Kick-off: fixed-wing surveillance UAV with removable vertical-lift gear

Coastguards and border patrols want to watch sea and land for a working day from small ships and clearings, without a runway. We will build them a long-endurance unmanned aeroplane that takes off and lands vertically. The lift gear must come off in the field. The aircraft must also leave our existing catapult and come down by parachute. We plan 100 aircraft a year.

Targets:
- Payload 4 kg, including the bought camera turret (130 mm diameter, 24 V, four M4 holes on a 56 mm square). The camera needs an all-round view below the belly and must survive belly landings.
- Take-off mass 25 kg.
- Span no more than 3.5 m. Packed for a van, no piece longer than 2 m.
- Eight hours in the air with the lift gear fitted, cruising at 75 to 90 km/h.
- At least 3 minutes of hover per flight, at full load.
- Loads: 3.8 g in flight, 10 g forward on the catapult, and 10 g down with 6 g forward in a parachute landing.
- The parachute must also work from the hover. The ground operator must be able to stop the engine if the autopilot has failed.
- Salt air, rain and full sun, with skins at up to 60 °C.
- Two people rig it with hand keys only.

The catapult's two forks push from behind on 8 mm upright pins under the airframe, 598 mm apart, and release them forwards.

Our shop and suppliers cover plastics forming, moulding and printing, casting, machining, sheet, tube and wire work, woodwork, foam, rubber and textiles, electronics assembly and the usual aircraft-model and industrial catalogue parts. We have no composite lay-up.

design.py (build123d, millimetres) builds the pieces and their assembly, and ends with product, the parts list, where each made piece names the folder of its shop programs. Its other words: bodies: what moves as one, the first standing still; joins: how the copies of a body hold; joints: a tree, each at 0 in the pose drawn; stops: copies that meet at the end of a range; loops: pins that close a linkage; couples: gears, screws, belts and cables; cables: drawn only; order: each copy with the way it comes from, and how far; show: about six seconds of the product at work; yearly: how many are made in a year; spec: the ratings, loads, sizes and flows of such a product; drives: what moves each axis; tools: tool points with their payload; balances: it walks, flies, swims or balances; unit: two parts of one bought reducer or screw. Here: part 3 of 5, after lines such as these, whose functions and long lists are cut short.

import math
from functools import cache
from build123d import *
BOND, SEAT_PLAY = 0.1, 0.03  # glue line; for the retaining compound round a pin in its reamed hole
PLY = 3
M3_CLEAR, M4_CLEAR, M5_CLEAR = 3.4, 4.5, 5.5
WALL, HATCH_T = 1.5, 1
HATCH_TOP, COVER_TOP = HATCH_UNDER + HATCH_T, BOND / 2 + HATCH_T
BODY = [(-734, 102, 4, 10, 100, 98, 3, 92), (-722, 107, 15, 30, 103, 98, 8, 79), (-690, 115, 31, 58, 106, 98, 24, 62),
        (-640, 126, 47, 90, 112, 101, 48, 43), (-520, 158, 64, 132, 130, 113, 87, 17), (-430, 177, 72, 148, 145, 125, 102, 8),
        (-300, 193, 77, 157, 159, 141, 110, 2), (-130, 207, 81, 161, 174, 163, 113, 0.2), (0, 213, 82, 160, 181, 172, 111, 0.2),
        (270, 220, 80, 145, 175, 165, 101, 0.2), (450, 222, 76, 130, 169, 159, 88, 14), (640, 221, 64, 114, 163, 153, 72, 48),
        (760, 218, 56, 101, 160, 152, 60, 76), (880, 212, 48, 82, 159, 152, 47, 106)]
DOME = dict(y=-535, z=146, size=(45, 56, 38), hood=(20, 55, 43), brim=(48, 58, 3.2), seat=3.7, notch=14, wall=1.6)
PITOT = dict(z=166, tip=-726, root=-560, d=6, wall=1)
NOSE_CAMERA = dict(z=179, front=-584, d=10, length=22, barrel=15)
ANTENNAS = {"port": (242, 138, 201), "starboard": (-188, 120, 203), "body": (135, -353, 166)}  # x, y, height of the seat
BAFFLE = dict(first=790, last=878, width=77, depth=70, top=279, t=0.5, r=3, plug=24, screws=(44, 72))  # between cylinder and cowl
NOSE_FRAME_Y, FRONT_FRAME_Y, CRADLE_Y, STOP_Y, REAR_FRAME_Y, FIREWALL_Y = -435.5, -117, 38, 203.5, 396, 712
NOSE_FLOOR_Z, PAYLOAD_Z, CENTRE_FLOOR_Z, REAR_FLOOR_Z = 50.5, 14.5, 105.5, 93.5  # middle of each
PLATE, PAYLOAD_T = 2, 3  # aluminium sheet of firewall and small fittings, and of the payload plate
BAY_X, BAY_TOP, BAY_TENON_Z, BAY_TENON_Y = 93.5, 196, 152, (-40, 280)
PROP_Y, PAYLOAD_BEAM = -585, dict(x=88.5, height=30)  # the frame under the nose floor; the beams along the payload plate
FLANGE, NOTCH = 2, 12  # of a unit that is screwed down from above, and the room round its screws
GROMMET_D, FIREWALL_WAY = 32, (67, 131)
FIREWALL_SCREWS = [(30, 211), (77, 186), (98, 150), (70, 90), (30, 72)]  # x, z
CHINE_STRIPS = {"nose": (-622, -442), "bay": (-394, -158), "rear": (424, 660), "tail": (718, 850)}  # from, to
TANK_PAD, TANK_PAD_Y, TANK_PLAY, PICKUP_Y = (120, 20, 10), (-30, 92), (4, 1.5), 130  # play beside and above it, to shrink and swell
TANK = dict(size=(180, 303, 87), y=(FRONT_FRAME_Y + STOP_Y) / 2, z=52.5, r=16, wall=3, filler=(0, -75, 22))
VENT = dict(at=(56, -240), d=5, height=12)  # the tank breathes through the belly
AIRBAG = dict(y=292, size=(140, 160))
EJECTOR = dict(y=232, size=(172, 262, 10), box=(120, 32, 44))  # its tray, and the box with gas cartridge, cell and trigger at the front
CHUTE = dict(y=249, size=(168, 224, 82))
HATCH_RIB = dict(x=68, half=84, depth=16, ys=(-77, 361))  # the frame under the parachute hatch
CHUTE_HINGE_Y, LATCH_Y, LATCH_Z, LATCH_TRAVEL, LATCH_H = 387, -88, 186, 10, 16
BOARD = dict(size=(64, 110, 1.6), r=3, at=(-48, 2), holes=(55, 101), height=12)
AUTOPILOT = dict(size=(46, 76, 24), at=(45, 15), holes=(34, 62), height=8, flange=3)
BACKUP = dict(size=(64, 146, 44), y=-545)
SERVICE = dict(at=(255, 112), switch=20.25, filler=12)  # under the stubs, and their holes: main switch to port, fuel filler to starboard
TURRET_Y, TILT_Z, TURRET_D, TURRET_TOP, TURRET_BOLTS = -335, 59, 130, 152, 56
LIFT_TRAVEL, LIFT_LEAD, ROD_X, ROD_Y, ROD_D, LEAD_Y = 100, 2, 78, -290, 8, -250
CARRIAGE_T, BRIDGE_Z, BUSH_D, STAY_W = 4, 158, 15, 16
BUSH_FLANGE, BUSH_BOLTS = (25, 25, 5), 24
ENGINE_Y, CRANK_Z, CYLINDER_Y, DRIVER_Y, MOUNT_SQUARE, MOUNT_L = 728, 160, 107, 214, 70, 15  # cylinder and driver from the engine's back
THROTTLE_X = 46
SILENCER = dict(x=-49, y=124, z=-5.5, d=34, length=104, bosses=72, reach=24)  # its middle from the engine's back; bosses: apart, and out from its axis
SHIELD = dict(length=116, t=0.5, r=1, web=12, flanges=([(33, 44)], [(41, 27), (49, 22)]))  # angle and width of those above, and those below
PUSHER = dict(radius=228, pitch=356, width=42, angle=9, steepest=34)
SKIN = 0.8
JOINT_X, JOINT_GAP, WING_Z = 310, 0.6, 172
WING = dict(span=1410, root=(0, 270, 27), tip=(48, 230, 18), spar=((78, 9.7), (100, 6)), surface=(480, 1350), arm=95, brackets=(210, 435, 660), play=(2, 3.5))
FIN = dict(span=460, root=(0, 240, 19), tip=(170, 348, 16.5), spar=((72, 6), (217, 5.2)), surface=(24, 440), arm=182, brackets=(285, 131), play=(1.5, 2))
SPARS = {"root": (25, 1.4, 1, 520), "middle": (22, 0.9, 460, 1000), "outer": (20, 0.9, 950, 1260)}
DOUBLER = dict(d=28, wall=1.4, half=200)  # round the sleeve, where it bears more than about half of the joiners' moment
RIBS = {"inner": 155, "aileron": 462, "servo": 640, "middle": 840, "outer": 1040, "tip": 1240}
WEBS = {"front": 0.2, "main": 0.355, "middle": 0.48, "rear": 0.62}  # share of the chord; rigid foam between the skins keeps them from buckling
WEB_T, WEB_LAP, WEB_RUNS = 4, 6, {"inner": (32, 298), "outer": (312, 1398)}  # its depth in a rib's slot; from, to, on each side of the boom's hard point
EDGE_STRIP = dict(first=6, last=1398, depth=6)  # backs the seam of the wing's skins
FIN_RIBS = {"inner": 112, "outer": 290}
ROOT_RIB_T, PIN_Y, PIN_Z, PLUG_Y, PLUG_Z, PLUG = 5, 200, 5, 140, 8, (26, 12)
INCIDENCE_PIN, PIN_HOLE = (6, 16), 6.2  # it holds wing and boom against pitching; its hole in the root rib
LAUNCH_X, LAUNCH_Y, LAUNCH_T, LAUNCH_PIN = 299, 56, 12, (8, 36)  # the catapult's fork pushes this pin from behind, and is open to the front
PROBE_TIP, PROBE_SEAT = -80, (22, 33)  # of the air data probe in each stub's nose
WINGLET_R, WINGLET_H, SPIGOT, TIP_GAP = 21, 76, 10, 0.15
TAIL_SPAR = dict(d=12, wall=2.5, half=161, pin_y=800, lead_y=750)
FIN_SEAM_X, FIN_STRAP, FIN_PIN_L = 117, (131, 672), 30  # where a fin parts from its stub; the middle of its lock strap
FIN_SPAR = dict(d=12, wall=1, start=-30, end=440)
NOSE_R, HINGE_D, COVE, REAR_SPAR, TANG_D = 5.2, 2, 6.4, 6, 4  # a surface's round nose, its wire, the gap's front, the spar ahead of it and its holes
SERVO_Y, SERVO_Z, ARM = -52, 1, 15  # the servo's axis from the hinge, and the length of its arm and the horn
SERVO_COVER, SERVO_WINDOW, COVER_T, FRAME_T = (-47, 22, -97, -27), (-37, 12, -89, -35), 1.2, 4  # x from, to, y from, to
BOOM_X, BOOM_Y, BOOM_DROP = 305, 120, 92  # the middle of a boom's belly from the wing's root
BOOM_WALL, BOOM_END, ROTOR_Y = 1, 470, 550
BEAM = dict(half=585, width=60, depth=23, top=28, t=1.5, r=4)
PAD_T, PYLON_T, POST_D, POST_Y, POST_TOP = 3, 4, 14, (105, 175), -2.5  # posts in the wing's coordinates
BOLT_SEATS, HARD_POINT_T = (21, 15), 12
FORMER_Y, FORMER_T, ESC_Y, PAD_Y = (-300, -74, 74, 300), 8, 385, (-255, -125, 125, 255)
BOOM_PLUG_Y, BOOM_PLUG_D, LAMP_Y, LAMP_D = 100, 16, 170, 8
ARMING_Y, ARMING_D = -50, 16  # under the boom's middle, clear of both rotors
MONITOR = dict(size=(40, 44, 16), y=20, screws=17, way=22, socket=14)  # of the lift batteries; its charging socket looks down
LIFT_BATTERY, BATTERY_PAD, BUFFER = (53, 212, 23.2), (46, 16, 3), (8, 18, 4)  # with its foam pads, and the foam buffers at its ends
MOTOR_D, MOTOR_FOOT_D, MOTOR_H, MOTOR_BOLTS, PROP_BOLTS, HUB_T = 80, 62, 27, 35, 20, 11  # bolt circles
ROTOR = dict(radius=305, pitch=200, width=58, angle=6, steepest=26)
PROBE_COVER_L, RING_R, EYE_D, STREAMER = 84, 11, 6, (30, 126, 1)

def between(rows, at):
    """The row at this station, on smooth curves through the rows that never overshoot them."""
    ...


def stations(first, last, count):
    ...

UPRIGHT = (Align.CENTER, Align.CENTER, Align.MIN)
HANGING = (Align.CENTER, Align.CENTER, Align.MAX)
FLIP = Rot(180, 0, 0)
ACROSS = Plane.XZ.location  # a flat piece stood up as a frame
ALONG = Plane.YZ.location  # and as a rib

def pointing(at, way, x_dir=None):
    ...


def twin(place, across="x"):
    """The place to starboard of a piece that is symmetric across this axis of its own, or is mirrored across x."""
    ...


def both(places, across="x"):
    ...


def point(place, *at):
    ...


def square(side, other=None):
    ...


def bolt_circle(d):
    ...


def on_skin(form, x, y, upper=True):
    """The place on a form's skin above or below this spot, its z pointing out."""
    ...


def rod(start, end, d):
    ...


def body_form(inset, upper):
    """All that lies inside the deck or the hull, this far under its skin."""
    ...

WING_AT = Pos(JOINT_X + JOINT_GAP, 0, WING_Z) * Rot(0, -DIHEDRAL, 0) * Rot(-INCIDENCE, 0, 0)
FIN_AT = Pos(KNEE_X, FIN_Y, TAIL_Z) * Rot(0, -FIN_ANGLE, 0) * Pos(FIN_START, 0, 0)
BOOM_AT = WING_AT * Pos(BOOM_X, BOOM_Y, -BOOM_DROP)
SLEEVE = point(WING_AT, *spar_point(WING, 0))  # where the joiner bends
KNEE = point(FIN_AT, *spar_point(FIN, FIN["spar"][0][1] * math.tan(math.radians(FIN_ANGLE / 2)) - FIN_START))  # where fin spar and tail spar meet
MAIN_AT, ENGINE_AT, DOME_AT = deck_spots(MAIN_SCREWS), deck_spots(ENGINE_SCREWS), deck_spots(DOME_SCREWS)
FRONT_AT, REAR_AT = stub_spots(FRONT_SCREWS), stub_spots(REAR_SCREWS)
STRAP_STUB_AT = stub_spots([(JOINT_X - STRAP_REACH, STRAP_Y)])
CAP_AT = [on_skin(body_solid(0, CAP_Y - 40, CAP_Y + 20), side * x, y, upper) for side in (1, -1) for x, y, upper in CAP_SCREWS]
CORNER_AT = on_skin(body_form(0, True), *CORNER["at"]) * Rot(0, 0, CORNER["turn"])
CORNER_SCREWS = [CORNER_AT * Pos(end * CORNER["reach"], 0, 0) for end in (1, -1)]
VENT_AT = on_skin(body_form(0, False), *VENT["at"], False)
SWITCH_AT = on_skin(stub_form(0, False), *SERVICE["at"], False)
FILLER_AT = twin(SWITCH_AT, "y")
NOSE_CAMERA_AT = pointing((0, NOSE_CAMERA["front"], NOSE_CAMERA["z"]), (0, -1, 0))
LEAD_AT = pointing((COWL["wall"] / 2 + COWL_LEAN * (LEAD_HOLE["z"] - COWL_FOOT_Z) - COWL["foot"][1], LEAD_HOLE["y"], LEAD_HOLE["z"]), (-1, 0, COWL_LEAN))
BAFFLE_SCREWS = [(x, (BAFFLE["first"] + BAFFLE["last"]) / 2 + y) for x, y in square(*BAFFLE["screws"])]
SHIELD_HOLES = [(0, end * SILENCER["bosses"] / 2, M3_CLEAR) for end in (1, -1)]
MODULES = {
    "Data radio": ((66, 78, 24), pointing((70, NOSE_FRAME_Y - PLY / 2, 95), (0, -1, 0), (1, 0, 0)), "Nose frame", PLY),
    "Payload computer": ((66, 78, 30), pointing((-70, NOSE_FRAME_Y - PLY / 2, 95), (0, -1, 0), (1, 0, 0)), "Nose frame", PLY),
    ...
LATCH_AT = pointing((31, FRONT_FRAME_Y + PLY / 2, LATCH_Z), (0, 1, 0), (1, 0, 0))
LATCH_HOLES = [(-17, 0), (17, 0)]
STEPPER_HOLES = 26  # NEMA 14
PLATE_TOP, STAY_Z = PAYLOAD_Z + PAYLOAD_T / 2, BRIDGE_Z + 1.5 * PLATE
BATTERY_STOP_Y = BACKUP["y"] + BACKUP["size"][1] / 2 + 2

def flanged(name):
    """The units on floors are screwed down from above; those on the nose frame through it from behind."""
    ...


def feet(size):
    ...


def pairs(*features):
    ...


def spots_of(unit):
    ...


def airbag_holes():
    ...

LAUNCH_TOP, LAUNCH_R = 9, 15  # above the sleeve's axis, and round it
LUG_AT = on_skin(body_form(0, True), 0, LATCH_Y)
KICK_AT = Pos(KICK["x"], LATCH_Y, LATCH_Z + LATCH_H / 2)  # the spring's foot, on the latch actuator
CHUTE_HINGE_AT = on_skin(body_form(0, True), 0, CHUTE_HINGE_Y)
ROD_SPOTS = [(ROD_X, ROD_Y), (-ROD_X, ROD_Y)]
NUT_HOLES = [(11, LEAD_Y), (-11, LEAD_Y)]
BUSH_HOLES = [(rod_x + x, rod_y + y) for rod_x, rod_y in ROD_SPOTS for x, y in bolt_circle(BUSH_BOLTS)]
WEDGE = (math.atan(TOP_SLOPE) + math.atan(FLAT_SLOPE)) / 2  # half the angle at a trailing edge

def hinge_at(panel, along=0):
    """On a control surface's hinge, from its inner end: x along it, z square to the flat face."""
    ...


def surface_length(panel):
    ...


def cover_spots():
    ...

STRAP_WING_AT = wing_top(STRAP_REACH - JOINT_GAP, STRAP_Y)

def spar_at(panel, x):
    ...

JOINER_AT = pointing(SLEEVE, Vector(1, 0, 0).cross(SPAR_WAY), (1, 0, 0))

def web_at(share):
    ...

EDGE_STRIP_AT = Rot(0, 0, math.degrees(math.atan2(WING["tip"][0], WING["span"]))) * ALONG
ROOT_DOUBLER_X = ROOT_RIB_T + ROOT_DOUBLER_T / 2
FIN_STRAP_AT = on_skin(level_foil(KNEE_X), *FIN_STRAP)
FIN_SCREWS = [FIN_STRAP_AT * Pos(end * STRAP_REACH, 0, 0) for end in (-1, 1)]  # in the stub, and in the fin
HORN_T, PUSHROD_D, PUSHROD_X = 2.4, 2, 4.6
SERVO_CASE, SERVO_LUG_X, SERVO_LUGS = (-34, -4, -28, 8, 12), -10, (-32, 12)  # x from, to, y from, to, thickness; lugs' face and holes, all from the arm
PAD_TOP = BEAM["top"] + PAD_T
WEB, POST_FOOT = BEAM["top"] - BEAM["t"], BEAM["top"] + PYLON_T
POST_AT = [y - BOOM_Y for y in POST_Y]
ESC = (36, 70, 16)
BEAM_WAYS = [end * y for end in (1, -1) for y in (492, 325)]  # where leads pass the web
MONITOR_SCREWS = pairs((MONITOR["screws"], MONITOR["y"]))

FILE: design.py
def make_cap_screw(d, length):
    """ISO 4762."""
    with BuildPart() as screw:
        Cylinder(0.75 * d + 0.5, d, align=UPRIGHT)
        Cylinder(d / 2, length, align=HANGING)
        with BuildSketch(Plane.XY.offset(d)):
            RegularPolygon(0.4 * d, 6, major_radius=False)
        extrude(amount=-0.55 * d, mode=Mode.SUBTRACT)
    return screw.part


def make_tapping_screw(length):
    with BuildPart() as screw:
        with BuildSketch(Plane.XZ):
            Polygon((0, 2.4), (0, -length), (0.3, -length), (1.45, 2.3 - length), (1.45, 0), (2.75, 0), (2.75, 1.4), (1.8, 2.4), align=None)
        revolve()
        with Locations((0, 0, 2.4)):
            Box(3, 0.7, 2.4, mode=Mode.SUBTRACT)
            Box(0.7, 3, 2.4, mode=Mode.SUBTRACT)
    return screw.part


def turned(*steps):
    """A round part from (diameter, from, to) along z; a negative diameter is a bore."""
    with BuildPart() as part:
        for d, first, last in steps:
            with Locations((0, 0, first)):
                Cylinder(abs(d) / 2, last - first, align=UPRIGHT, mode=Mode.ADD if d > 0 else Mode.SUBTRACT)
    return part.part


def make_anchor_nut():
    return turned((14, 0, 0.8), (5.4, 0, 3), (-3, 0, 3))


def make_vent_nipple():
    return turned((20, 0, 1), (VENT["d"], -WALL, 0), (3.5, 1, VENT["height"]), (-2, -WALL, VENT["height"]))


def make_insert():
    return turned((4, -4, 0), (-3, -4, 0))


def make_dowel(d, length):
    with BuildPart() as dowel:
        Cylinder(d / 2, length, align=UPRIGHT)
        chamfer(dowel.edges().filter_by(GeomType.CIRCLE), d / 10)
    return dowel.part


def make_spacer():
    with BuildPart() as spacer:
        with BuildSketch():
            RegularPolygon(2.75, 6, major_radius=False)
            Circle(1.5, mode=Mode.SUBTRACT)
        extrude(amount=BOARD["height"])
    return spacer.part


def make_damper():
    return turned((9, 0, AUTOPILOT["height"]), (-3, 0, 3.5), (-3, AUTOPILOT["height"] - 3.5, AUTOPILOT["height"]))


def make_engine_mount():
    return turned((20, 0, MOUNT_L), (5, 0, MOUNT_L + 7), (-5, 0, 7))


def make_pushrod_clip():
    return turned((5, 0, 1.2), (0.08 - PUSHROD_D, 0, 1.2))


def make_guide_bush():
    with BuildPart() as bush:
        with Locations((0, 0, TURRET_TOP)):
            Box(*BUSH_FLANGE, align=HANGING)
            with Locations(bolt_circle(BUSH_BOLTS)):
                Cylinder(1.5, BUSH_FLANGE[2], align=HANGING, mode=Mode.SUBTRACT)
        add(turned((BUSH_D - 0.04, PLATE_TOP + LIFT_TRAVEL, BRIDGE_Z)))
        Cylinder(ROD_D / 2 + 0.04, BRIDGE_Z, align=UPRIGHT, mode=Mode.SUBTRACT)
    return bush.part


def fixing_holes(spots, flange):
    """Tapped from below, or through a flange with room above it for the screws."""
    if not flange:
        return [rod((x, y, 0), (x, y, 7.5), 3) for x, y in spots]
    return [cut for x, y in spots for cut in (rod((x, y, 0), (x, y, flange), M3_CLEAR), Solid.make_box(NOTCH, NOTCH + 2, 50, Plane((x - NOTCH / 2, y - NOTCH / 2 - 1, flange))))]


def box_unit(size, spots, fins=True, flange=0):
    """A cased unit with cooling grooves and a socket at each end of its top."""
    with BuildPart() as unit:
        with BuildSketch():
            RectangleRounded(*size[:2], 3)
        extrude(amount=size[2])
        with Locations((0, 0, size[2])):
            if fins:
                with GridLocations(6, 1, int(size[0] / 6) - 1, 1):
                    Box(3, size[1] - 26, 4, mode=Mode.SUBTRACT)
            with GridLocations(1, size[1] - 12, 1, 2):
                Box(size[0] - 12, 6, 4, mode=Mode.SUBTRACT)
        add(fixing_holes(spots, flange), mode=Mode.SUBTRACT)
    return unit.part


def make_module(name):
    size = MODULES[name][0]
    return box_unit(size, feet(size), name in ("Data radio", "Payload computer", "Power unit"), FLANGE * flanged(name))


def make_fuel_pump():
    size = MODULES["Fuel pump"][0]
    with BuildPart() as pump:
        Box(*size[:2], 10, align=UPRIGHT)
        add(fixing_holes(feet(size), FLANGE), mode=Mode.SUBTRACT)
        for x, d, length in ((-8, 22, 56), (10.5, 14, 50)):  # pump with regulator, and filter
            add([rod((x, -length / 2, 8 + d / 2), (x, length / 2, 8 + d / 2), d), rod((x, -size[1] / 2, 8 + d / 2), (x, size[1] / 2, 8 + d / 2), 4)])
    return pump.part


def make_autopilot():
    return box_unit(AUTOPILOT["size"], square(*AUTOPILOT["holes"]), False, AUTOPILOT["flange"])


def make_rotor_controller():
    return box_unit(ESC, [(-x, y) for x, y in feet(ESC)])


def pack(size, radius):
    with BuildPart() as soft:
        Box(*size, align=UPRIGHT)
        fillet(soft.edges(), radius)
    return soft.part


def make_backup_battery():
    return pack(BACKUP["size"], 3)


def make_lift_battery():
    return pack(LIFT_BATTERY, 3)


def make_parachute_pack():
    return pack(CHUTE["size"], 22)


def make_parachute_ejector():
    """The pack lies on its folded gas cushion."""
    (_, length, _), (_, box_length, _) = EJECTOR["size"], EJECTOR["box"]
    with BuildPart() as ejector:
        with BuildSketch():
            RectangleRounded(*EJECTOR["size"][:2], 12)
        extrude(amount=EJECTOR["size"][2])
        with Locations((0, (box_length - length) / 2)):
            Box(*EJECTOR["box"], align=UPRIGHT)
        add(fixing_holes([(x, y - EJECTOR["y"]) for x, y in airbag_holes()], FLANGE), mode=Mode.SUBTRACT)
    return ejector.part


def make_nose_camera():
    with BuildPart() as camera:
        Cylinder(NOSE_CAMERA["d"] / 2, NOSE_CAMERA["length"], align=HANGING)
        Cone(2, 4, 1.5, align=HANGING, mode=Mode.SUBTRACT)
    return camera.part


def make_battery_strap():
    width, _, height = BACKUP["size"]
    with BuildPart() as strap:
        with BuildSketch(Plane.XZ):
            with Locations((0, (height - PLY) / 2)):
                RectangleRounded(width + 2.4, height + PLY + 2.4, 1.3)
                Rectangle(width, height + PLY, mode=Mode.SUBTRACT)
        extrude(amount=10, both=True)
    return strap.part


def make_airbag_cassette():
    """Its burst lid lies flush in the belly."""
    top = CENTRE_FLOOR_Z - PLY / 2
    with BuildPart() as cassette:
        with BuildSketch(Plane.XY.offset(top)):
            with Locations((0, AIRBAG["y"])):
                RectangleRounded(*AIRBAG["size"], 12)
        extrude(amount=-top - 5)
        add(body_form(0, False), mode=Mode.INTERSECT)
        with Locations([(x, y, top) for x, y in airbag_holes()]):
            Cylinder(1.5, 7.5, align=HANGING, mode=Mode.SUBTRACT)
    return cassette.part


def make_tank_bung():
    with BuildPart() as bung:
        add(turned((TANK["filler"][2] + 2.4, -8, 0), (30, 0, 14)))  # squeezed by a tenth in its hole
        with Locations((0, 0, 14)):
            with PolarLocations(7, 3):  # feed, vent and filler
                Cylinder(2, 10, align=UPRIGHT)
                Cylinder(1.2, 44, mode=Mode.SUBTRACT)
    return bung.part


def make_fuel_pickup():
    return turned((16, 0, 14))


def make_filler_valve():
    with BuildPart() as valve:
        add(turned((22, 0, 1), (SERVICE["filler"] - 0.4, -WALL, 0), (14, 1, 14), (-5, -WALL, 4)))
        add(rod((0, 0, 10), (15, 0, 10), 4))
    return valve.part


def make_grommet(hole=GROMMET_D, bore=GROMMET_D - 5):
    return turned((hole, -PLATE / 2, PLATE / 2), (hole + 5, PLATE / 2, PLATE / 2 + 1), (hole + 5, -PLATE / 2 - 1, -PLATE / 2), (-bore, -3, 3))


def make_fin_socket():
    return turned((7.9, -12, 8))


def make_main_switch():
    with BuildPart() as switch:
        add(turned((23, 0, 2), (20, -16, 0)))
        with Locations((0, 0, -WALL - 0.5)):
            Box(21.2, 5, 2, align=HANGING)  # barbs
        with BuildSketch(Plane.XZ):
            Polygon((-7, 2), (7, 2), (7, 5), (0, 3), (-7, 2.5), align=None)
        extrude(amount=5, both=True)
    return switch.part


def make_position_receiver():
    return turned((34, 0, 9), (26, 0, 12))


def make_wing_socket():
    with BuildPart() as socket:
        Box(*PLUG, 16, align=HANGING)
        Box(PLUG[0] - 4, PLUG[1] - 4, 8, align=HANGING, mode=Mode.SUBTRACT)
    return socket.part


def make_wing_plug():
    with BuildPart() as plug:
        Box(*PLUG, 14, align=UPRIGHT)
        Box(PLUG[0] - 5, PLUG[1] - 5, 7.5, align=HANGING)
    return plug.part


def make_boom_connector():
    return turned((BOOM_PLUG_D, 0, 42), (20, 0, 3), (10, 0, 46))


def make_arming_socket():
    return turned((ARMING_D + 6, 0, 22), (-ARMING_D, 8, 22))


def make_arming_plug():
    with BuildPart() as plug:
        add(turned((ARMING_D, 8, WEB + 0.5), (ARMING_D + 4, WEB + 0.5, WEB + 2.5)))
        with Locations((0, 0, WEB + 2.5)):
            Box(4, ARMING_D + 2, 4, align=UPRIGHT)
    return plug.part


def make_battery_monitor():
    with BuildPart() as monitor:
        with BuildSketch():
            RectangleRounded(*MONITOR["size"][:2], 3)
        extrude(amount=MONITOR["size"][2])
        add(turned((MONITOR["socket"], MONITOR["size"][2], WEB - PYLON_T + 0.5)))  # the charging socket, under its cap
        add(fixing_holes(pairs((MONITOR["screws"], 0)), 0), mode=Mode.SUBTRACT)
    return monitor.part


def make_status_lamp():
    with BuildPart() as lamp:
        add(turned((LAMP_D, -10, 0), (LAMP_D + 4, 0, 1.5)))
        fillet(lamp.edges().sort_by(Axis.Z)[-1], 1.2)
    return lamp.part


SOCKET_THREAD = 6.35  # SMA, 1/4-36


def make_antenna_socket():
    return turned((8, -11, 0), (12, 0, 1.5), (SOCKET_THREAD, 0, 8.5))


def antenna(outline):
    with BuildPart() as whip:
        with BuildSketch(Plane.XZ):
            Polygon((0, 8), (SOCKET_THREAD / 2, 8), (SOCKET_THREAD / 2, 0), *outline, (0, outline[-1][1]), align=None)
        revolve()
    return whip.part


def make_data_antenna():
    return antenna([(6.5, 0), (6.5, 34), (5.5, 40), (2.8, 198), (1.5, 201)])


def make_backup_antenna():
    return antenna([(9, 0), (9, 3), (5, 9), (4.5, 24), (3.2, 32), (2.2, 164), (3.4, 166), (3.4, 176), (2, 178)])


def make_transponder_antenna():
    return antenna([(7, 0), (7, 42), (5, 46), (4, 70), (1.9, 74), (1.7, 220), (3, 222), (3, 231), (1.5, 233)])


def make_probe_cover():
    with BuildPart() as cover:
        Cylinder(5.5, PROBE_COVER_L - 10, align=UPRIGHT)
        with BuildSketch(Plane.YZ):
            with Locations((0, PROBE_COVER_L - 8.5)):
                SlotOverall(28, 11, rotation=90)
            with Locations((0, PROBE_COVER_L)):
                Circle(EYE_D / 2 + 0.3, mode=Mode.SUBTRACT)
        extrude(amount=1, both=True)
        add([rod((side * STREAMER[2] / 2, 0, PROBE_COVER_L), (side * 2, 0, PROBE_COVER_L), 10.2) for side in (1, -1)], mode=Mode.SUBTRACT)  # squeezed by its eyelet
        Cylinder(2.8, PROBE_COVER_L - 14, align=UPRIGHT, mode=Mode.SUBTRACT)
    return cover.part


def make_streamer_eyelet():
    half = STREAMER[2] / 2
    return turned((EYE_D + 0.68, -half, half), (10, half, half + 0.4), (10, -half - 0.4, -half), (-EYE_D, -1, 1))


def make_streamer_ring():
    with BuildPart() as ring:
        Torus(RING_R, 0.8)
    return ring.part


HINGE_RISE = 3.2


def hatch_leaf(way, knuckles):
    seat = 0 if way > 0 else HATCH_TOP + BOND / 2
    with BuildPart() as leaf:
        with Locations((0, way * 12, seat)):
            Box(60, 16, 1.2, align=UPRIGHT)
            with GridLocations(22, 1, 3, 1):
                Cylinder(2.5, 2, align=UPRIGHT)
        for x0, x1 in knuckles:
            add(rod((x0, 0, HINGE_RISE), (x1, 0, HINGE_RISE), 5.6))
            with Locations(((x0 + x1) / 2, way * 3, seat)):
                Box(x1 - x0, 6, 1.2, align=UPRIGHT)
        add(rod((-30, 0, HINGE_RISE), (30, 0, HINGE_RISE), 2.5 if way > 0 else 2.6), mode=Mode.ADD if way > 0 else Mode.SUBTRACT)
    return leaf.part


def make_fixed_hinge_leaf():
    return hatch_leaf(1, [(-30, -15), (15, 30)])


def make_moving_hinge_leaf():
    return hatch_leaf(-1, [(-14.8, 14.8)])


LATCH_REACH = LATCH_Y - FRONT_FRAME_Y - PLY / 2


def make_latch_actuator():
    with BuildPart() as actuator:
        Box(50, LATCH_H, LATCH_REACH + 8, align=UPRIGHT)
        add([rod((-25, 0, LATCH_REACH), (0, 0, LATCH_REACH), 4.1), rod((-13, 0, LATCH_REACH), (LATCH_TRAVEL - 10, 0, LATCH_REACH), 8.1)], mode=Mode.SUBTRACT)
        with Locations(LATCH_HOLES):
            Cylinder(1.5, 7.5, align=UPRIGHT, mode=Mode.SUBTRACT)
    return actuator.part


def make_latch_pin():
    with BuildPart() as pin:
        add([rod((-37.5, 0, LATCH_REACH), (-10, 0, LATCH_REACH), 4), rod((-13, 0, LATCH_REACH), (-10, 0, LATCH_REACH), 8)])
        chamfer(pin.edges().sort_by(Axis.X)[0], 1)
    return pin.part


def make_servo():
    x0, x1, y0, y1, thick = SERVO_CASE
    with BuildPart() as case:
        with Locations(((x0 + x1) / 2, (y0 + y1) / 2, 0)):
            Box(x1 - x0, y1 - y0, thick)
        with Locations((SERVO_LUG_X - 1, (y0 + y1) / 2, 0)):
            Box(2, y1 - y0 + 15, thick - 3)
        add([rod((x1, 0, 0), (x1 - 8, 0, 0), 6.1), *(rod((SERVO_LUG_X, y, 0), (SERVO_LUG_X - 2, y, 0), 3.2) for y in SERVO_LUGS)], mode=Mode.SUBTRACT)
    return case.part


def make_servo_arm():
    with BuildPart() as arm:
        with BuildSketch(Plane.YZ):
            Circle(4.5)
            Polygon((-4.4, -0.5), (-2.9, -ARM), (2.9, -ARM), (4.4, -0.5), align=None)
            with Locations((0, -ARM)):
                Circle(3)
                Circle(PUSHROD_D / 2 + 0.05, mode=Mode.SUBTRACT)
        extrude(amount=HORN_T / 2, both=True)
        add(rod((0, 0, 0), (SERVO_CASE[1] - 7.9, 0, 0), 6))  # 6 mm spline
    return arm.part


def make_lift_motor_stator():
    with BuildPart() as stator:
        add(turned((MOTOR_FOOT_D, 0, 7), (70, 7, 20)))
        with Locations((0, 0, 7)):
            with PolarLocations(31, 18):
                Box(10, 3, 15, align=UPRIGHT, mode=Mode.SUBTRACT)
        Cylinder(5.05, 20, align=UPRIGHT, mode=Mode.SUBTRACT)
        with Locations(bolt_circle(MOTOR_BOLTS)):
            Cylinder(2, 7.5, align=UPRIGHT, mode=Mode.SUBTRACT)
    return stator.part


def make_lift_motor_rotor():
    with BuildPart() as bell:
        add(turned((MOTOR_D, 6, MOTOR_H - 3), (-71.4, 6, 20.3)))
        chamfer(bell.edges().sort_by(Axis.Z)[-1], 2)
        add(turned((32, 20.3, MOTOR_H), (10, 1, MOTOR_H + HUB_T - 2)))
        with PolarLocations(26, 6):
            Cylinder(7, 2 * MOTOR_H, mode=Mode.SUBTRACT)
        with Locations([(x, y, MOTOR_H) for x, y in bolt_circle(PROP_BOLTS)]):
            Cylinder(2, 7, align=HANGING, mode=Mode.SUBTRACT)
    return bell.part

def propeller(sizes, hand):
    """Two blades along y; hand 1 lifts when it turns anticlockwise, seen from above."""
    def blade_section(share, width):
        r, chord = share * sizes["radius"], width * sizes["width"]
        angle = min(math.degrees(math.atan(sizes["pitch"] / (2 * math.pi * r))), sizes["steepest"], 260 * share - 6)
        thick = max(1, 8 * (1 - share) ** 2 + 0.03 * chord)
        nose, tail = Vector(-0.42 * chord * hand, 0, 0), Vector(0.58 * chord * hand, 0, 0)
        faces = [Edge.make_bezier(nose, nose + Vector(0, 0, z), Vector(0, 0, 1.3 * z), tail) for z in (0.8 * thick, -0.35 * thick)]
        return Pos(0, r, HUB_T / 2) * Rot(0, angle * hand, 0) * Face(Wire(faces))

    rows = [(0.04, 0.42), (0.11, 0.55), (0.2, 0.85), (0.33, 1), (0.5, 0.92), (0.7, 0.74), (0.88, 0.55), (1, 0.34)]
    with BuildPart() as blade:
        loft([blade_section(share, *between(rows, share)) for share in stations(rows[0][0], 1, 12)])
    with BuildPart() as prop:
        Cylinder(20, HUB_T, align=UPRIGHT)
        with PolarLocations(0, 2):
            add(blade.part)
        with Locations((0, 0, HUB_T), Pos(0, 0, 0) * FLIP):
            Cylinder(18, 5, align=UPRIGHT, mode=Mode.SUBTRACT)
        Cylinder(5.05, HUB_T, align=UPRIGHT, mode=Mode.SUBTRACT)
        with Locations(bolt_circle(PROP_BOLTS)):
            Cylinder(2.1, HUB_T, align=UPRIGHT, mode=Mode.SUBTRACT)
    return prop.part


def make_anticlockwise_propeller():
    return propeller(ROTOR, 1)


def make_clockwise_propeller():
    return propeller(ROTOR, -1)


def make_pusher_propeller():
    """It pushes toward the engine, which lies under its hub."""
    with BuildPart() as prop:
        add(propeller(PUSHER, 1))
        mirror(about=Plane.XY.offset(HUB_T / 2), mode=Mode.REPLACE)
    return prop.part


# ---------------------------------------------------------------- engine, about its crank at the back of the generator
def make_generator():
    with BuildPart() as generator:
        with BuildSketch(Plane.XZ):
            RectangleRounded(MOUNT_SQUARE + 18, MOUNT_SQUARE + 18, 9)
            with Locations(square(MOUNT_SQUARE)):
                Circle(2.5, mode=Mode.SUBTRACT)
        extrude(amount=-8)
        add(rod((0, 8, 0), (0, 52, 0), 74))
    return generator.part


@cache
def make_engine():
    with BuildPart() as engine:
        with BuildSketch():
            Polygon((0, 52), (28, 52), (28, 138), (19, 152), (16, DRIVER_Y - 15), (0, DRIVER_Y - 15), align=None)
        revolve(axis=Axis.Y)
        with Locations((0, CYLINDER_Y, 0)):
            add(turned((40, 10, 110), *((64, z, z + 1.8) for z in range(50, 112, 6)), (14, 110, 122), (9, 122, 138)))
        add(rod((20, CYLINDER_Y, 0), (THROTTLE_X + 16, CYLINDER_Y, 0), 26))  # throttle body with its injector
        with Locations((THROTTLE_X, CYLINDER_Y, 0)):
            Box(12, 20, 16, align=UPRIGHT)
        add(rod((34, CYLINDER_Y, 0), (34, CYLINDER_Y - 34, 0), 11))
        add([rod((0, 70, 0), (0, DRIVER_Y, 0), 12.1), rod((30, CYLINDER_Y, 0), (70, CYLINDER_Y, 0), 14.4), rod((THROTTLE_X, CYLINDER_Y, -11), (THROTTLE_X, CYLINDER_Y, 20), 3.1)], mode=Mode.SUBTRACT)
    return engine.part


def make_crankshaft():
    with BuildPart() as crank:
        add([rod((0, 70.2, 0), (0, DRIVER_Y, 0), 12), rod((0, DRIVER_Y - 14.5, 0), (0, DRIVER_Y, 0), 40), rod((0, DRIVER_Y, 0), (0, DRIVER_Y + HUB_T - 2, 0), 10)])
        add([rod((x, DRIVER_Y, z), (x, DRIVER_Y - 7, z), 4) for x, z in bolt_circle(PROP_BOLTS)], mode=Mode.SUBTRACT)
    return crank.part


SILENCER_AT = Pos(SILENCER["x"], SILENCER["y"], SILENCER["z"])
SHIELD_AT = SILENCER_AT * pointing((-SILENCER["reach"] - SHIELD["t"], 0, 0), (1, 0, 0), (0, 0, 1))
SHIELD_THREADS = [[point(SHIELD_AT, x, y, SHIELD["t"] + depth) for depth in (0, 6)] for x, y, _ in SHIELD_HOLES]


def make_silencer():
    """Beside the crankcase, across it from the fuel line, with its tail out in the open."""
    half, on_can = SILENCER["length"] / 2, lambda *at: point(SILENCER_AT, *at)
    with BuildPart() as silencer:
        add(rod(on_can(0, -half, 0), on_can(0, half, 0), SILENCER["d"]))
        fillet(silencer.edges().filter_by(GeomType.CIRCLE), 6)
        with BuildLine() as header:
            FilletPolyline((-15, CYLINDER_Y, 31), (-33, CYLINDER_Y, 27), (SILENCER["x"] + 3, CYLINDER_Y, 2), radius=12)
        with BuildSketch(Plane(origin=header.line @ 0, z_dir=header.line % 0)):
            Circle(7)
        sweep(path=header.line)
        add([rod(on_can(0, half - 8, -2), on_can(-4, half + 16, -9), 12), *(rod(mouth, on_can(0, mouth.Y - SILENCER["y"], 0), 8) for mouth, _ in SHIELD_THREADS)])
        add([rod(on_can(0, half - 8, -2), on_can(-5, half + 22, -10.75), 9), *(rod(*ends, 3) for ends in SHIELD_THREADS)], mode=Mode.SUBTRACT)
        add(make_engine(), mode=Mode.SUBTRACT)
    return silencer.part


def make_throttle_servo():
    with BuildPart() as servo:
        with Locations((THROTTLE_X, CYLINDER_Y - 5, 16)):
            Box(12, 24, 22, align=UPRIGHT)
        add(rod((THROTTLE_X, CYLINDER_Y, 16), (THROTTLE_X, CYLINDER_Y, 24), 3.1), mode=Mode.SUBTRACT)
    return servo.part


def make_throttle_valve():
    with BuildPart() as valve:
        add([rod((THROTTLE_X, CYLINDER_Y, -10.9), (THROTTLE_X, CYLINDER_Y, 23.9), 3), rod((THROTTLE_X - 0.4, CYLINDER_Y, 0), (THROTTLE_X + 0.4, CYLINDER_Y, 0), 14)])
    return valve.part


def make_plug_cap():
    with BuildPart() as cap:
        Cylinder(7, 25, align=UPRIGHT)
        fillet(cap.edges().sort_by(Axis.Z)[-1], 4)
        add([rod((0, 0, 17), (-18, 0, 17), 11), rod((-18, 0, 17), (-34, 0, 17), 13)])
        Cylinder(4.5, 16, align=UPRIGHT, mode=Mode.SUBTRACT)
    return cap.part


# ---------------------------------------------------------------- camera turret and its lead screw
BALL_R, BALL_HALF, LENSES = 54, 44, ((-15, 38), (23, 24))  # x and diameter of the infrared and the daylight window


def make_turret_base():
    with BuildPart() as base:
        add(turned((110, TILT_Z + 63.5, TURRET_TOP), (30, TURRET_TOP, TURRET_TOP + 3), (-60.1, TILT_Z + 63, TILT_Z + 78)))
        with Locations([(x, y, TURRET_TOP) for x, y in square(TURRET_BOLTS)]):
            Cylinder(2, 8, align=HANGING, mode=Mode.SUBTRACT)
    return base.part


def make_turret_yoke():
    with BuildPart() as yoke:
        with BuildSketch(Plane.YZ):
            Circle(24)
            Polygon((-24, 0), (24, 0), (36, 56), (-36, 56), align=None)
        extrude(amount=TURRET_D / 2, both=True)
        Box(2 * BALL_HALF + 1, 100, 120, mode=Mode.SUBTRACT)
        Cylinder(TURRET_D / 2 - 1, 140, mode=Mode.INTERSECT)
        add(turned((TURRET_D, BALL_R + 1, 63), (60, 63, 77.9)))
        add(rod((-BALL_HALF - 10, 0, 0), (BALL_HALF + 10, 0, 0), 24.1), mode=Mode.SUBTRACT)
    return yoke.part


def make_camera_ball():
    with BuildPart() as ball:
        Sphere(BALL_R, rotation=(0, 90, 0))
        with Locations((0, 12, 0)):
            Box(2 * BALL_HALF, 100, 120, mode=Mode.INTERSECT)
        add(rod((-BALL_HALF - 9.9, 0, 0), (BALL_HALF + 9.9, 0, 0), 24))
        add([rod((x, -38, 0), (x, -34, 0), d) for x, d in LENSES], mode=Mode.SUBTRACT)
    return ball.part


def make_camera_window(k):
    return turned((LENSES[k][1], 0, 3))


def make_lift_stepper():
    with BuildPart() as motor:
        Box(35, 35, 28, align=UPRIGHT)
        chamfer(motor.edges().filter_by(Axis.Z), 3)
        Cylinder(3.05, 28, align=UPRIGHT, mode=Mode.SUBTRACT)
        with Locations(square(STEPPER_HOLES)):
            Cylinder(1.5, 6, align=UPRIGHT, mode=Mode.SUBTRACT)
    return motor.part


def make_lead_screw():
    return turned((6, 2, BRIDGE_Z + PLATE - PLATE_TOP))


def make_lead_nut():
    with BuildPart() as nut:
        add(turned((28, -5, 0), (10.2, -5, CARRIAGE_T), (-6.1, -5, CARRIAGE_T)))
        with Locations([(x, 0) for x, _ in NUT_HOLES]):
            Cylinder(1.5, 5, align=HANGING, mode=Mode.SUBTRACT)
    return nut.part


# ================================================================ where each copy stands; port first, then starboard
HOME = Location()
ENGINE = Pos(0, ENGINE_Y, CRANK_Z)
PUSHER_AT = ENGINE * Pos(0, DRIVER_Y, 0) * Rot(0, 90 + PUSHER["angle"], 0) * Rot(-90, 0, 0)
CRANK_AT = ENGINE * Rot(0, PUSHER["angle"], 0)
PANELS = ((WING, WING_AT), (FIN, FIN_AT))
HINGES = [at * hinge_at(panel) for panel, at in PANELS]
STATIONS = [at * hinge_at(panel, panel["arm"]) for panel, at in PANELS]  # on each hinge at its horn
MOTORS = [BOOM_AT * Pos(0, way * ROTOR_Y, PAD_TOP) for way in (-1, 1)]
BELLS = both([m * Rot(0, 0, ROTOR["angle"]) for m in MOTORS])
PROPS = [bell * Pos(0, 0, MOTOR_H) for bell in BELLS]  # port front, port rear, starboard front, starboard rear
CONTROLLERS = [BOOM_AT * Rot(0, 0, turn) * Pos(0, ESC_Y, BEAM["top"] - BEAM["t"]) for turn in (180, 0)]
FORMERS = [BOOM_AT * Pos(0, y, 0) for y in FORMER_Y]
PAD_INSET = BEAM["t"] + BATTERY_PAD[2] / 2
BEAM_FOOT = BEAM["top"] - BEAM["depth"]
PADS = [Pos(0, 0, BEAM["top"] - PAD_INSET), *both([Pos(BEAM["width"] / 2 - PAD_INSET, 0, BEAM_FOOT + BATTERY_PAD[1] / 2 + 1) * ALONG], "z")]  # round a lift battery
FLOOR_TOP, FLOOR_UNDER = CENTRE_FLOOR_Z + PLY / 2, CENTRE_FLOOR_Z - PLY / 2
TANK_TOP = TANK["z"] + TANK["size"][2] / 2
STRAP_ENDS = [STRAP_STUB_AT[0].position, (WING_AT * STRAP_WING_AT).position]
STRAP_AT = Plane(origin=(STRAP_ENDS[0] + STRAP_ENDS[1]) / 2, x_dir=STRAP_ENDS[1] - STRAP_ENDS[0],
                 z_dir=(STRAP_ENDS[1] - STRAP_ENDS[0]).cross(Plane(STRAP_STUB_AT[0]).y_dir)).location * Pos(0, 0, 0.5 + BOND / 2)
PROBE_TIPS = [(0, PITOT["tip"], PITOT["z"]), (LAUNCH_X, PROBE_TIP, SLEEVE.Z), (-LAUNCH_X, PROBE_TIP, SLEEVE.Z)]
PROBE_COVERS = [pointing(Vector(tip) + Vector(0, PROBE_COVER_L - 14, 0), (0, -1, 0), (1, 0, 0)) for tip in PROBE_TIPS]
RING_TURNS, RING_HANG = (45, -14, 14), 1.7
RINGS = [Pos(point(cover, 0, -RING_HANG - RING_R, PROBE_COVER_L)) * Rot(0, 0, turn) for cover, turn in zip(PROBE_COVERS, RING_TURNS)]
STREAMERS = [ring * Pos(0, 0, -RING_R - RING_HANG) * Rot(0, 0, turn) * ALONG for ring, turn in zip(RINGS, RING_TURNS)]
ANTENNA_SEATS = [Pos(*ANTENNAS[k]) for k in ("port", "starboard", "body")]
TURRET = Pos(0, TURRET_Y, 0)
UNDER_SKIN = lambda places, depth: [p * Pos(0, 0, -depth - 0.6 * BOND) * FLIP for p in places]
STUB_SCREWS = both(FRONT_AT + REAR_AT)
SEALS = ["Nose hatch seal", "Dome seal", "Main hatch seal", "Parachute hatch seal", "Engine cover seal"]
STRIPS = [f"{side} {name} strip" for side in ("Port", "Starboard") for name in CHINE_STRIPS]
WING_WEBS = [f"{run.capitalize()} {name} web" for run in WEB_RUNS for name in WEBS]
FIREWALL_AT = [pointing((x, FIREWALL_Y - PLATE / 2, z), (0, 1, 0)) for x, z in pairs(*FIREWALL_SCREWS)]
BAFFLE_AT = [Pos(x, y, BAFFLE["top"]) * FLIP for x, y in BAFFLE_SCREWS]
MODULE_FEET = [(name, place * (Pos(*spot, FLANGE) if flanged(name) else Pos(*spot, -t) * FLIP)) for name, (size, place, _, t) in MODULES.items() for spot in feet(size)]
MODULE_NUTS = [(on, place * Pos(*spot, -t - BOND / 2) * FLIP) for name, (size, place, on, t) in MODULES.items() if flanged(name) for spot in feet(size)]

AT = {name: [HOME] for name in ("Hull", "Deck", "Nose cap", "Nose ring", "Nose hatch", "Main hatch", "Parachute hatch", "Engine cover", "Cylinder cowl", "Nose dome", "Antenna base",
                                "Port front cover", "Starboard front cover", "Port rear cover", "Starboard rear cover", "Airbag cassette", "Tail ring", "Cylinder baffle",
                                "Port tail stub", "Starboard tail stub", *SEALS, *STRIPS)}
AT.update({name: [ENGINE] for name in ("Engine", "Generator", "Silencer", "Throttle servo", "Throttle valve")})
AT.update({name: [place] for name, (_, place, _, _) in MODULES.items()})
AT.update({name: [Pos(0, y, 0) * ACROSS] for name, y in (("Nose frame", NOSE_FRAME_Y), ("Front frame", FRONT_FRAME_Y), ("Tank cradle", CRADLE_Y), ("Tank stop", STOP_Y),
                                                        ("Rear frame", REAR_FRAME_Y), ("Floor frame", PROP_Y), ("Firewall", FIREWALL_Y),
                                                        *zip(("Front hatch rib", "Rear hatch rib"), HATCH_RIB["ys"]))})
AT.update({name: [Pos(0, 0, z)] for name, z in (("Nose floor", NOSE_FLOOR_Z), ("Payload plate", PAYLOAD_Z), ("Centre floor", CENTRE_FLOOR_Z), ("Rear floor", REAR_FLOOR_Z),
                                                ("Lift carriage", TURRET_TOP + CARRIAGE_T / 2), ("Lift bridge", BRIDGE_Z + PLATE / 2))})
AT.update({f"{name.capitalize()} rib": both([WING_AT * Pos(x, 0, 0) * ALONG], "z") for name, x in {**RIBS, "root": ROOT_RIB_T / 2}.items()})
AT.update({f"{run.capitalize()} {name} web": both([WING_AT * web_at(share)], "z") for run in WEB_RUNS for name, share in WEBS.items()})
AT.update({f"{name.capitalize()} fin rib": both([FIN_AT * Pos(x, 0, 0) * ALONG], "z") for name, x in FIN_RIBS.items()})
AT.update({f"{name.capitalize()} spar": both([WING_AT * spar_at(WING, first)]) for name, (_, _, first, _) in SPARS.items()})
HANDED = {"upper wing skin": [WING_AT], "lower wing skin": [WING_AT], "winglet": [WING_AT * Pos(WING["span"] + TIP_GAP, 0, 0)], "inner fin skin": [FIN_AT], "outer fin skin": [FIN_AT],
          "fin tip": [FIN_AT * Pos(FIN["span"] + TIP_GAP, 0, 0)], "fin root": [FIN_AT], "servo cover": STATIONS}
AT.update({f"Port {name}": places for name, places in HANDED.items()})
AT.update({f"Starboard {name}": [twin(p) for p in places] for name, places in HANDED.items()})
for name, hinge in zip(("Aileron", "Ruddervator"), HINGES):
    AT[name] = [hinge * ALONG, twin(hinge * ALONG * Rot(0, 0, -math.degrees(WEDGE)), "y") * Rot(0, 0, math.degrees(WEDGE))]
    AT[f"{name} hinge wire"] = both([hinge * ALONG])
    panel = WING if name == "Aileron" else FIN
    AT[f"{name} spar"] = [hinge * ALONG, twin(hinge * ALONG * Pos(0, 0, surface_length(panel)), "z")]
AT.update({
    "Bay wall": both([Pos(BAY_X, 0, 0) * ALONG], "z"),
    "Spar sleeve": [pointing((-JOINT_X, SLEEVE.Y, SLEEVE.Z), (1, 0, 0))],
    "Sleeve doubler": [pointing((-DOUBLER["half"], SLEEVE.Y, SLEEVE.Z), (1, 0, 0))],
    "Stub rib": both([Pos(JOINT_X - ROOT_RIB_T / 2, 0, 0) * ALONG], "z"),
    "Launch fitting": both([Pos(LAUNCH_X, SLEEVE.Y, SLEEVE.Z) * ALONG], "z"),
    "Launch pin": both([Pos(LAUNCH_X, LAUNCH_Y, SLEEVE.Z + LAUNCH_TOP) * FLIP]),
    "Wing probe": both([pointing((LAUNCH_X, PROBE_SEAT[1], SLEEVE.Z), (0, -1, 0))]),
    "Incidence pin": both([pointing(point(WING_AT, 0, PIN_Y, PIN_Z) - Vector(INCIDENCE_PIN[1] / 2, 0, 0), (1, 0, 0))]),
    "Wing socket": both([Pos(JOINT_X, *tuple(point(WING_AT, 0, PLUG_Y, PLUG_Z))[1:]) * ALONG]),
    "Wing plug": both([WING_AT * Pos(0, PLUG_Y, PLUG_Z) * ALONG]),
    "Tail spar": [pointing((-TAIL_SPAR["half"], KNEE.Y, KNEE.Z), (1, 0, 0))],
    "Firewall insert": FIREWALL_AT, "Firewall screw, thread lock": [p * Pos(0, 0, PLATE) for p in FIREWALL_AT],
    "Baffle insert": BAFFLE_AT, "Baffle screw, thread lock": [p * Pos(0, 0, BAFFLE["t"]) for p in BAFFLE_AT],
    "Heat shield": [ENGINE * SHIELD_AT], "Shield screw, thread lock": [ENGINE * SHIELD_AT * Pos(x, y, 0) * FLIP for x, y, _ in SHIELD_HOLES],
    "Lead grommet": [LEAD_AT],
    "Fuel tank": [Pos(0, TANK["y"], TANK["z"])],
    "Tank bung": [Pos(*TANK["filler"][:2], TANK_TOP)],
    "Fuel pickup": [Pos(0, PICKUP_Y, TANK_TOP - TANK["size"][2] + TANK["wall"])],
    "Tank pad": [Pos(0, y, z) for z in (between(BODY, 0)[-1] + WALL + BOND / 2 + TANK_PAD[2] / 2, FLOOR_UNDER - TANK_PAD[2] / 2) for y in TANK_PAD_Y]
    + [Pos(0, y + side * (PLY + TANK_PAD[2]) / 2, TANK["z"]) * ACROSS for y, side in ((STOP_Y, -1), (FRONT_FRAME_Y, 1))],
    "Filler valve": UNDER_SKIN([FILLER_AT], WALL),
    "Vent nipple": UNDER_SKIN([VENT_AT], WALL),
    "Parachute ejector": [Pos(0, EJECTOR["y"], FLOOR_TOP)], "Parachute pack": [Pos(0, CHUTE["y"], FLOOR_TOP + EJECTOR["size"][2])],
    "Hatch rib": both([Pos(HATCH_RIB["x"], 0, 0) * ALONG], "z"),
    "Corner plate": both([CORNER_AT * Pos(0, 0, 0.5 + BOND / 2)]),
    "Nose camera": [NOSE_CAMERA_AT],
    "Airbag screw": [Pos(x, y, FLOOR_TOP + FLANGE) for x, y in airbag_holes()],
    "Hatch lug": [LUG_AT], "Kick spring": [KICK_AT],
    "Hatch grip": [on_skin(body_form(0, True), 0, LATCH_Y + 14) * Pos(0, 0, HATCH_TOP + BOND / 2)],
    "Fixed hinge leaf": [CHUTE_HINGE_AT], "Moving hinge leaf": [CHUTE_HINGE_AT],
    "Latch actuator": [LATCH_AT], "Latch pin": [LATCH_AT],
    "Latch screw": [LATCH_AT * Pos(*spot, -PLY) * FLIP for spot in LATCH_HOLES],
    "Module screw": [place for _, place in MODULE_FEET],
    "Floor nut": [place for _, place in MODULE_NUTS],
    "Distribution board": [Pos(*BOARD["at"], FLOOR_TOP + BOARD["height"])],
    "Board spacer": [Pos(x, y, FLOOR_TOP) for x, y in spots_of(BOARD)],
    "Board screw": [Pos(x, y, FLOOR_TOP + BOARD["height"] + BOARD["size"][2]) for x, y in spots_of(BOARD)],
    "Autopilot": [Pos(*AUTOPILOT["at"], FLOOR_TOP + AUTOPILOT["height"])],
    "Autopilot damper": [Pos(x, y, FLOOR_TOP) for x, y in spots_of(AUTOPILOT)],
    "Autopilot screw": [Pos(x, y, FLOOR_TOP + AUTOPILOT["height"] + AUTOPILOT["flange"]) for x, y in spots_of(AUTOPILOT)],
    "Floor screw": [Pos(x, y, FLOOR_UNDER) * FLIP for x, y in spots_of(BOARD) + spots_of(AUTOPILOT)],
    "Main switch": [SWITCH_AT * Pos(0, 0, BOND)],
    "Battery stop": [Pos(0, BATTERY_STOP_Y, NOSE_FLOOR_Z + PLY / 2) * ACROSS],
    "Backup battery": [Pos(0, BACKUP["y"], NOSE_FLOOR_Z + PLY / 2)], "Battery strap": [Pos(0, BACKUP["y"], NOSE_FLOOR_Z + PLY / 2)],
    "Position receiver": [on_skin(body_form(0, True), 0, -516) * Pos(0, 0, HATCH_TOP + BOND / 2)],
    "Pitot tube": [pointing((0, PITOT["root"], PITOT["z"]), (0, -1, 0))],
    "Probe cover": PROBE_COVERS,
    "Streamer ring": [ring * ACROSS for ring in RINGS], "Streamer": STREAMERS, "Streamer eyelet": STREAMERS + [cover * Pos(0, 0, PROBE_COVER_L) * ALONG for cover in PROBE_COVERS],
    "Antenna socket": ANTENNA_SEATS,
    **{name: [seat * Pos(0, 0, 1.5)] for name, seat in zip(("Data antenna", "Backup antenna", "Transponder antenna"), ANTENNA_SEATS)},
    "Cap screw": CAP_AT, "Ring insert": [p * Pos(0, 0, -WALL - 0.3) for p in CAP_AT],
    "Hatch screw": [p * Pos(0, 0, HATCH_TOP) for p in MAIN_AT + ENGINE_AT] + [p * Pos(0, 0, COVER_TOP) for p in STUB_SCREWS + both(CORNER_SCREWS)],
    "Dome screw": [p * Pos(0, 0, DOME["seat"]) for p in DOME_AT],
    "Anchor nut": UNDER_SKIN(MAIN_AT + ENGINE_AT + DOME_AT + both(FRONT_AT[2:] + REAR_AT + STRAP_STUB_AT + CORNER_SCREWS), WALL)
    + UNDER_SKIN(both(FRONT_AT[:2]), WALL + 1.4 * BOND),  # more glue where the skin curves most
    "Wing anchor nut": UNDER_SKIN(both([WING_AT * STRAP_WING_AT]), SKIN),
    "Lock strap": both([STRAP_AT, FIN_STRAP_AT * Pos(0, 0, 0.5 + BOND / 2)]),
    "Strap screw": both([p * Pos(0, 0, 1 + BOND / 2) for p in (STRAP_STUB_AT[0], WING_AT * STRAP_WING_AT, *FIN_SCREWS)]),
    # engine
    "Crankshaft": [CRANK_AT],
    "Engine mount": [pointing((x, ENGINE_Y - MOUNT_L, CRANK_Z + z), (0, 1, 0)) for x, z in square(MOUNT_SQUARE)],
    "Mount screw, thread lock": [pointing((x, FIREWALL_Y - PLATE / 2, CRANK_Z + z), (0, -1, 0)) for x, z in square(MOUNT_SQUARE)],
    "Firewall grommet": both([Pos(FIREWALL_WAY[0], FIREWALL_Y, FIREWALL_WAY[1]) * ACROSS]),
    "Plug cap": [ENGINE * Pos(0, CYLINDER_Y, 122.5)],
    "Pusher propeller": [PUSHER_AT],
    # camera
    "Payload beam": both([Pos(PAYLOAD_BEAM["x"], 0, 0) * ALONG], "z"),
    "Lift stay": [Pos(x, y, STAY_Z) for x, y in ROD_SPOTS],
    "Guide rod": [Pos(x, y, PLATE_TOP) for x, y in ROD_SPOTS],
    "Guide bush": [Pos(x, y, 0) for x, y in ROD_SPOTS], "Bush screw, thread lock": [Pos(x, y, TURRET_TOP + CARRIAGE_T) for x, y in BUSH_HOLES],
    "Rod screw, thread lock": [Pos(x, y, PLATE_TOP - PAYLOAD_T) * FLIP for x, y in ROD_SPOTS] + [Pos(x, y, STAY_Z + PLATE / 2) for x, y in ROD_SPOTS],
    "Lift stepper": [Pos(0, LEAD_Y, PLATE_TOP)], "Lead screw": [Pos(0, LEAD_Y, PLATE_TOP)], "Lead nut": [Pos(0, LEAD_Y, TURRET_TOP)],
    "Stepper screw, thread lock": [Pos(x, LEAD_Y + y, PLATE_TOP - PAYLOAD_T) * FLIP for x, y in square(STEPPER_HOLES)],
    "Nut screw, thread lock": [Pos(x, y, TURRET_TOP + CARRIAGE_T) for x, y in NUT_HOLES],
    "Turret base": [TURRET], "Turret yoke": [TURRET * Pos(0, 0, TILT_Z)], "Camera ball": [TURRET * Pos(0, 0, TILT_Z)],
    **{name: [pointing((x, TURRET_Y - 34, TILT_Z), (0, -1, 0))] for name, (x, _) in zip(("Infrared window", "Daylight window"), LENSES)},
    "Turret screw, thread lock": [TURRET * Pos(x, y, TURRET_TOP + CARRIAGE_T) for x, y in square(TURRET_BOLTS)],
    # wings and fins
    "Wing joiner": both([JOINER_AT], "z"),
    "Leading edge strip": [WING_AT * EDGE_STRIP_AT, twin(WING_AT * EDGE_STRIP_AT * Pos(0, 0, EDGE_STRIP["first"] + EDGE_STRIP["last"]), "z")],
    "Root doubler": both([WING_AT * Pos(ROOT_DOUBLER_X, 0, 0) * ALONG], "z"),
    "Boom hard point": both([WING_AT * Pos(BOOM_X, 0, 0) * ALONG], "z"),
    "Fin spar": both([FIN_AT * spar_at(FIN, FIN_SPAR["start"])]),
    "Fin pin": both([pointing((FIN_SEAM_X - FIN_PIN_L / 2, TAIL_SPAR["pin_y"], KNEE.Z), (1, 0, 0))]),
    "Fin socket": both([pointing((FIN_SEAM_X, TAIL_SPAR["lead_y"], KNEE.Z), (1, 0, 0))]),
    "Fin insert": both(FIN_SCREWS),
    "Hinge rib": both([hinge * Pos(x, 0, 0) * ALONG for hinge, (panel, _) in zip(HINGES, PANELS) for x in (-PLATE / 2, surface_length(panel) + PLATE / 2)], "z"),
    "Hinge bracket": both([hinge * Pos(x, 0, 0) * ALONG for hinge, (panel, _) in zip(HINGES, PANELS) for x in panel["brackets"]], "z"),
    "Control horn": both(STATIONS),
    "Servo": both([s * Pos(0, SERVO_Y, SERVO_Z) for s in STATIONS], "z"),
    "Servo arm": both([s * Pos(0, SERVO_Y, SERVO_Z) for s in STATIONS], "y"),
    "Servo screw": both([s * pointing((SERVO_LUG_X, SERVO_Y + y, SERVO_Z), (1, 0, 0)) for s in STATIONS for y in SERVO_LUGS]),
    "Servo frame": both([s * Pos(0, 0, SKIN + FRAME_T / 2 - NOSE_R + BOND / 5) for s in STATIONS], "z"),
    "Cover screw": both([s * Pos(x, y, -NOSE_R - COVER_T) * FLIP for s in STATIONS for x, y in cover_spots()]),
    "Pushrod": both([s * Pos(0, 0, -ARM) * Rot(-math.degrees(math.atan2(SERVO_Z, -SERVO_Y)), 0, 0) for s in STATIONS], "z"),
    "Pushrod clip": both([s * pointing((-HORN_T / 2 - 0.3, y, z - ARM), (-1, 0, 0)) for s in STATIONS for y, z in ((0, 0), (SERVO_Y, SERVO_Z))]),
    "Linkage fairing": both([p for s, (panel, _) in zip(STATIONS, PANELS) for p in (s * Pos(0, 0, -NOSE_R - COVER_T), s * Pos(panel["brackets"][0] - panel["arm"], 18, -NOSE_R))]),
    # booms
    "Boom beam": both([BOOM_AT]), "Upper boom shell": both([BOOM_AT]), "Lower boom shell": both([BOOM_AT]),
    "Motor pod": both([BOOM_AT * Rot(0, 0, turn) for turn in (180, 0)]),
    "Boom floor": both([BOOM_AT * Rot(0, 0, turn) * Pos(0, 0, BEAM_FOOT) * Rot(0, 180, 0) for turn in (180, 0)]),
    "Beam grommet": both([BOOM_AT * Pos(0, y, BEAM["top"] - BEAM["t"] / 2) for y in BEAM_WAYS]),
    "Boom former": both([f * ACROSS for f in FORMERS]),
    "Former insert": both([f * Pos(0, 0, BOOM_WALL + BOND) * FLIP for f in FORMERS]),
    "Shell screw": both([f * FLIP for f in FORMERS]),
    "Lift battery": both([BOOM_AT * Pos(0, way * (FORMER_Y[2] + FORMER_Y[3]) / 2, BOOM_WALL + BOND) for way in (-1, 1)]),
    "Battery pad": both([BOOM_AT * Pos(0, y, 0) * pad for y in PAD_Y for pad in PADS]),
    "Battery buffer": both([BOOM_AT * Pos(0, y + (-1) ** k * (FORMER_T + BUFFER[2]) / 2, BOOM_WALL + LIFT_BATTERY[2] / 2) * ACROSS for k, y in enumerate(FORMER_Y)]),
    "Motor plate": both([m * Pos(0, 0, -PAD_T / 2) for m in MOTORS]),
    "Pylon plate": both([BOOM_AT * Pos(0, 0, z) for z in (POST_FOOT - PYLON_T / 2, WEB - PYLON_T / 2)]),
    "Pylon post": both([BOOM_AT * Pos(0, y, POST_FOOT) for y in POST_AT]),
    "Post screw, thread lock": both([BOOM_AT * Pos(0, y, WEB - PYLON_T) * FLIP for y in POST_AT]),
    "Boom bolt": both([WING_AT * Pos(BOOM_X, y, z) for y, z in zip(POST_Y, BOLT_SEATS)]),
    "Boom connector": both([BOOM_AT * Pos(0, BOOM_PLUG_Y, BEAM["top"])]),
    **{name: both([BOOM_AT * Pos(0, ARMING_Y, WEB) * FLIP]) for name in ("Arming socket", "Arming plug")},
    "Battery monitor": both([BOOM_AT * Pos(0, MONITOR["y"], WEB - PYLON_T) * FLIP]),
    "Monitor screw, thread lock": both([BOOM_AT * Pos(x, y, POST_FOOT) for x, y in MONITOR_SCREWS]),
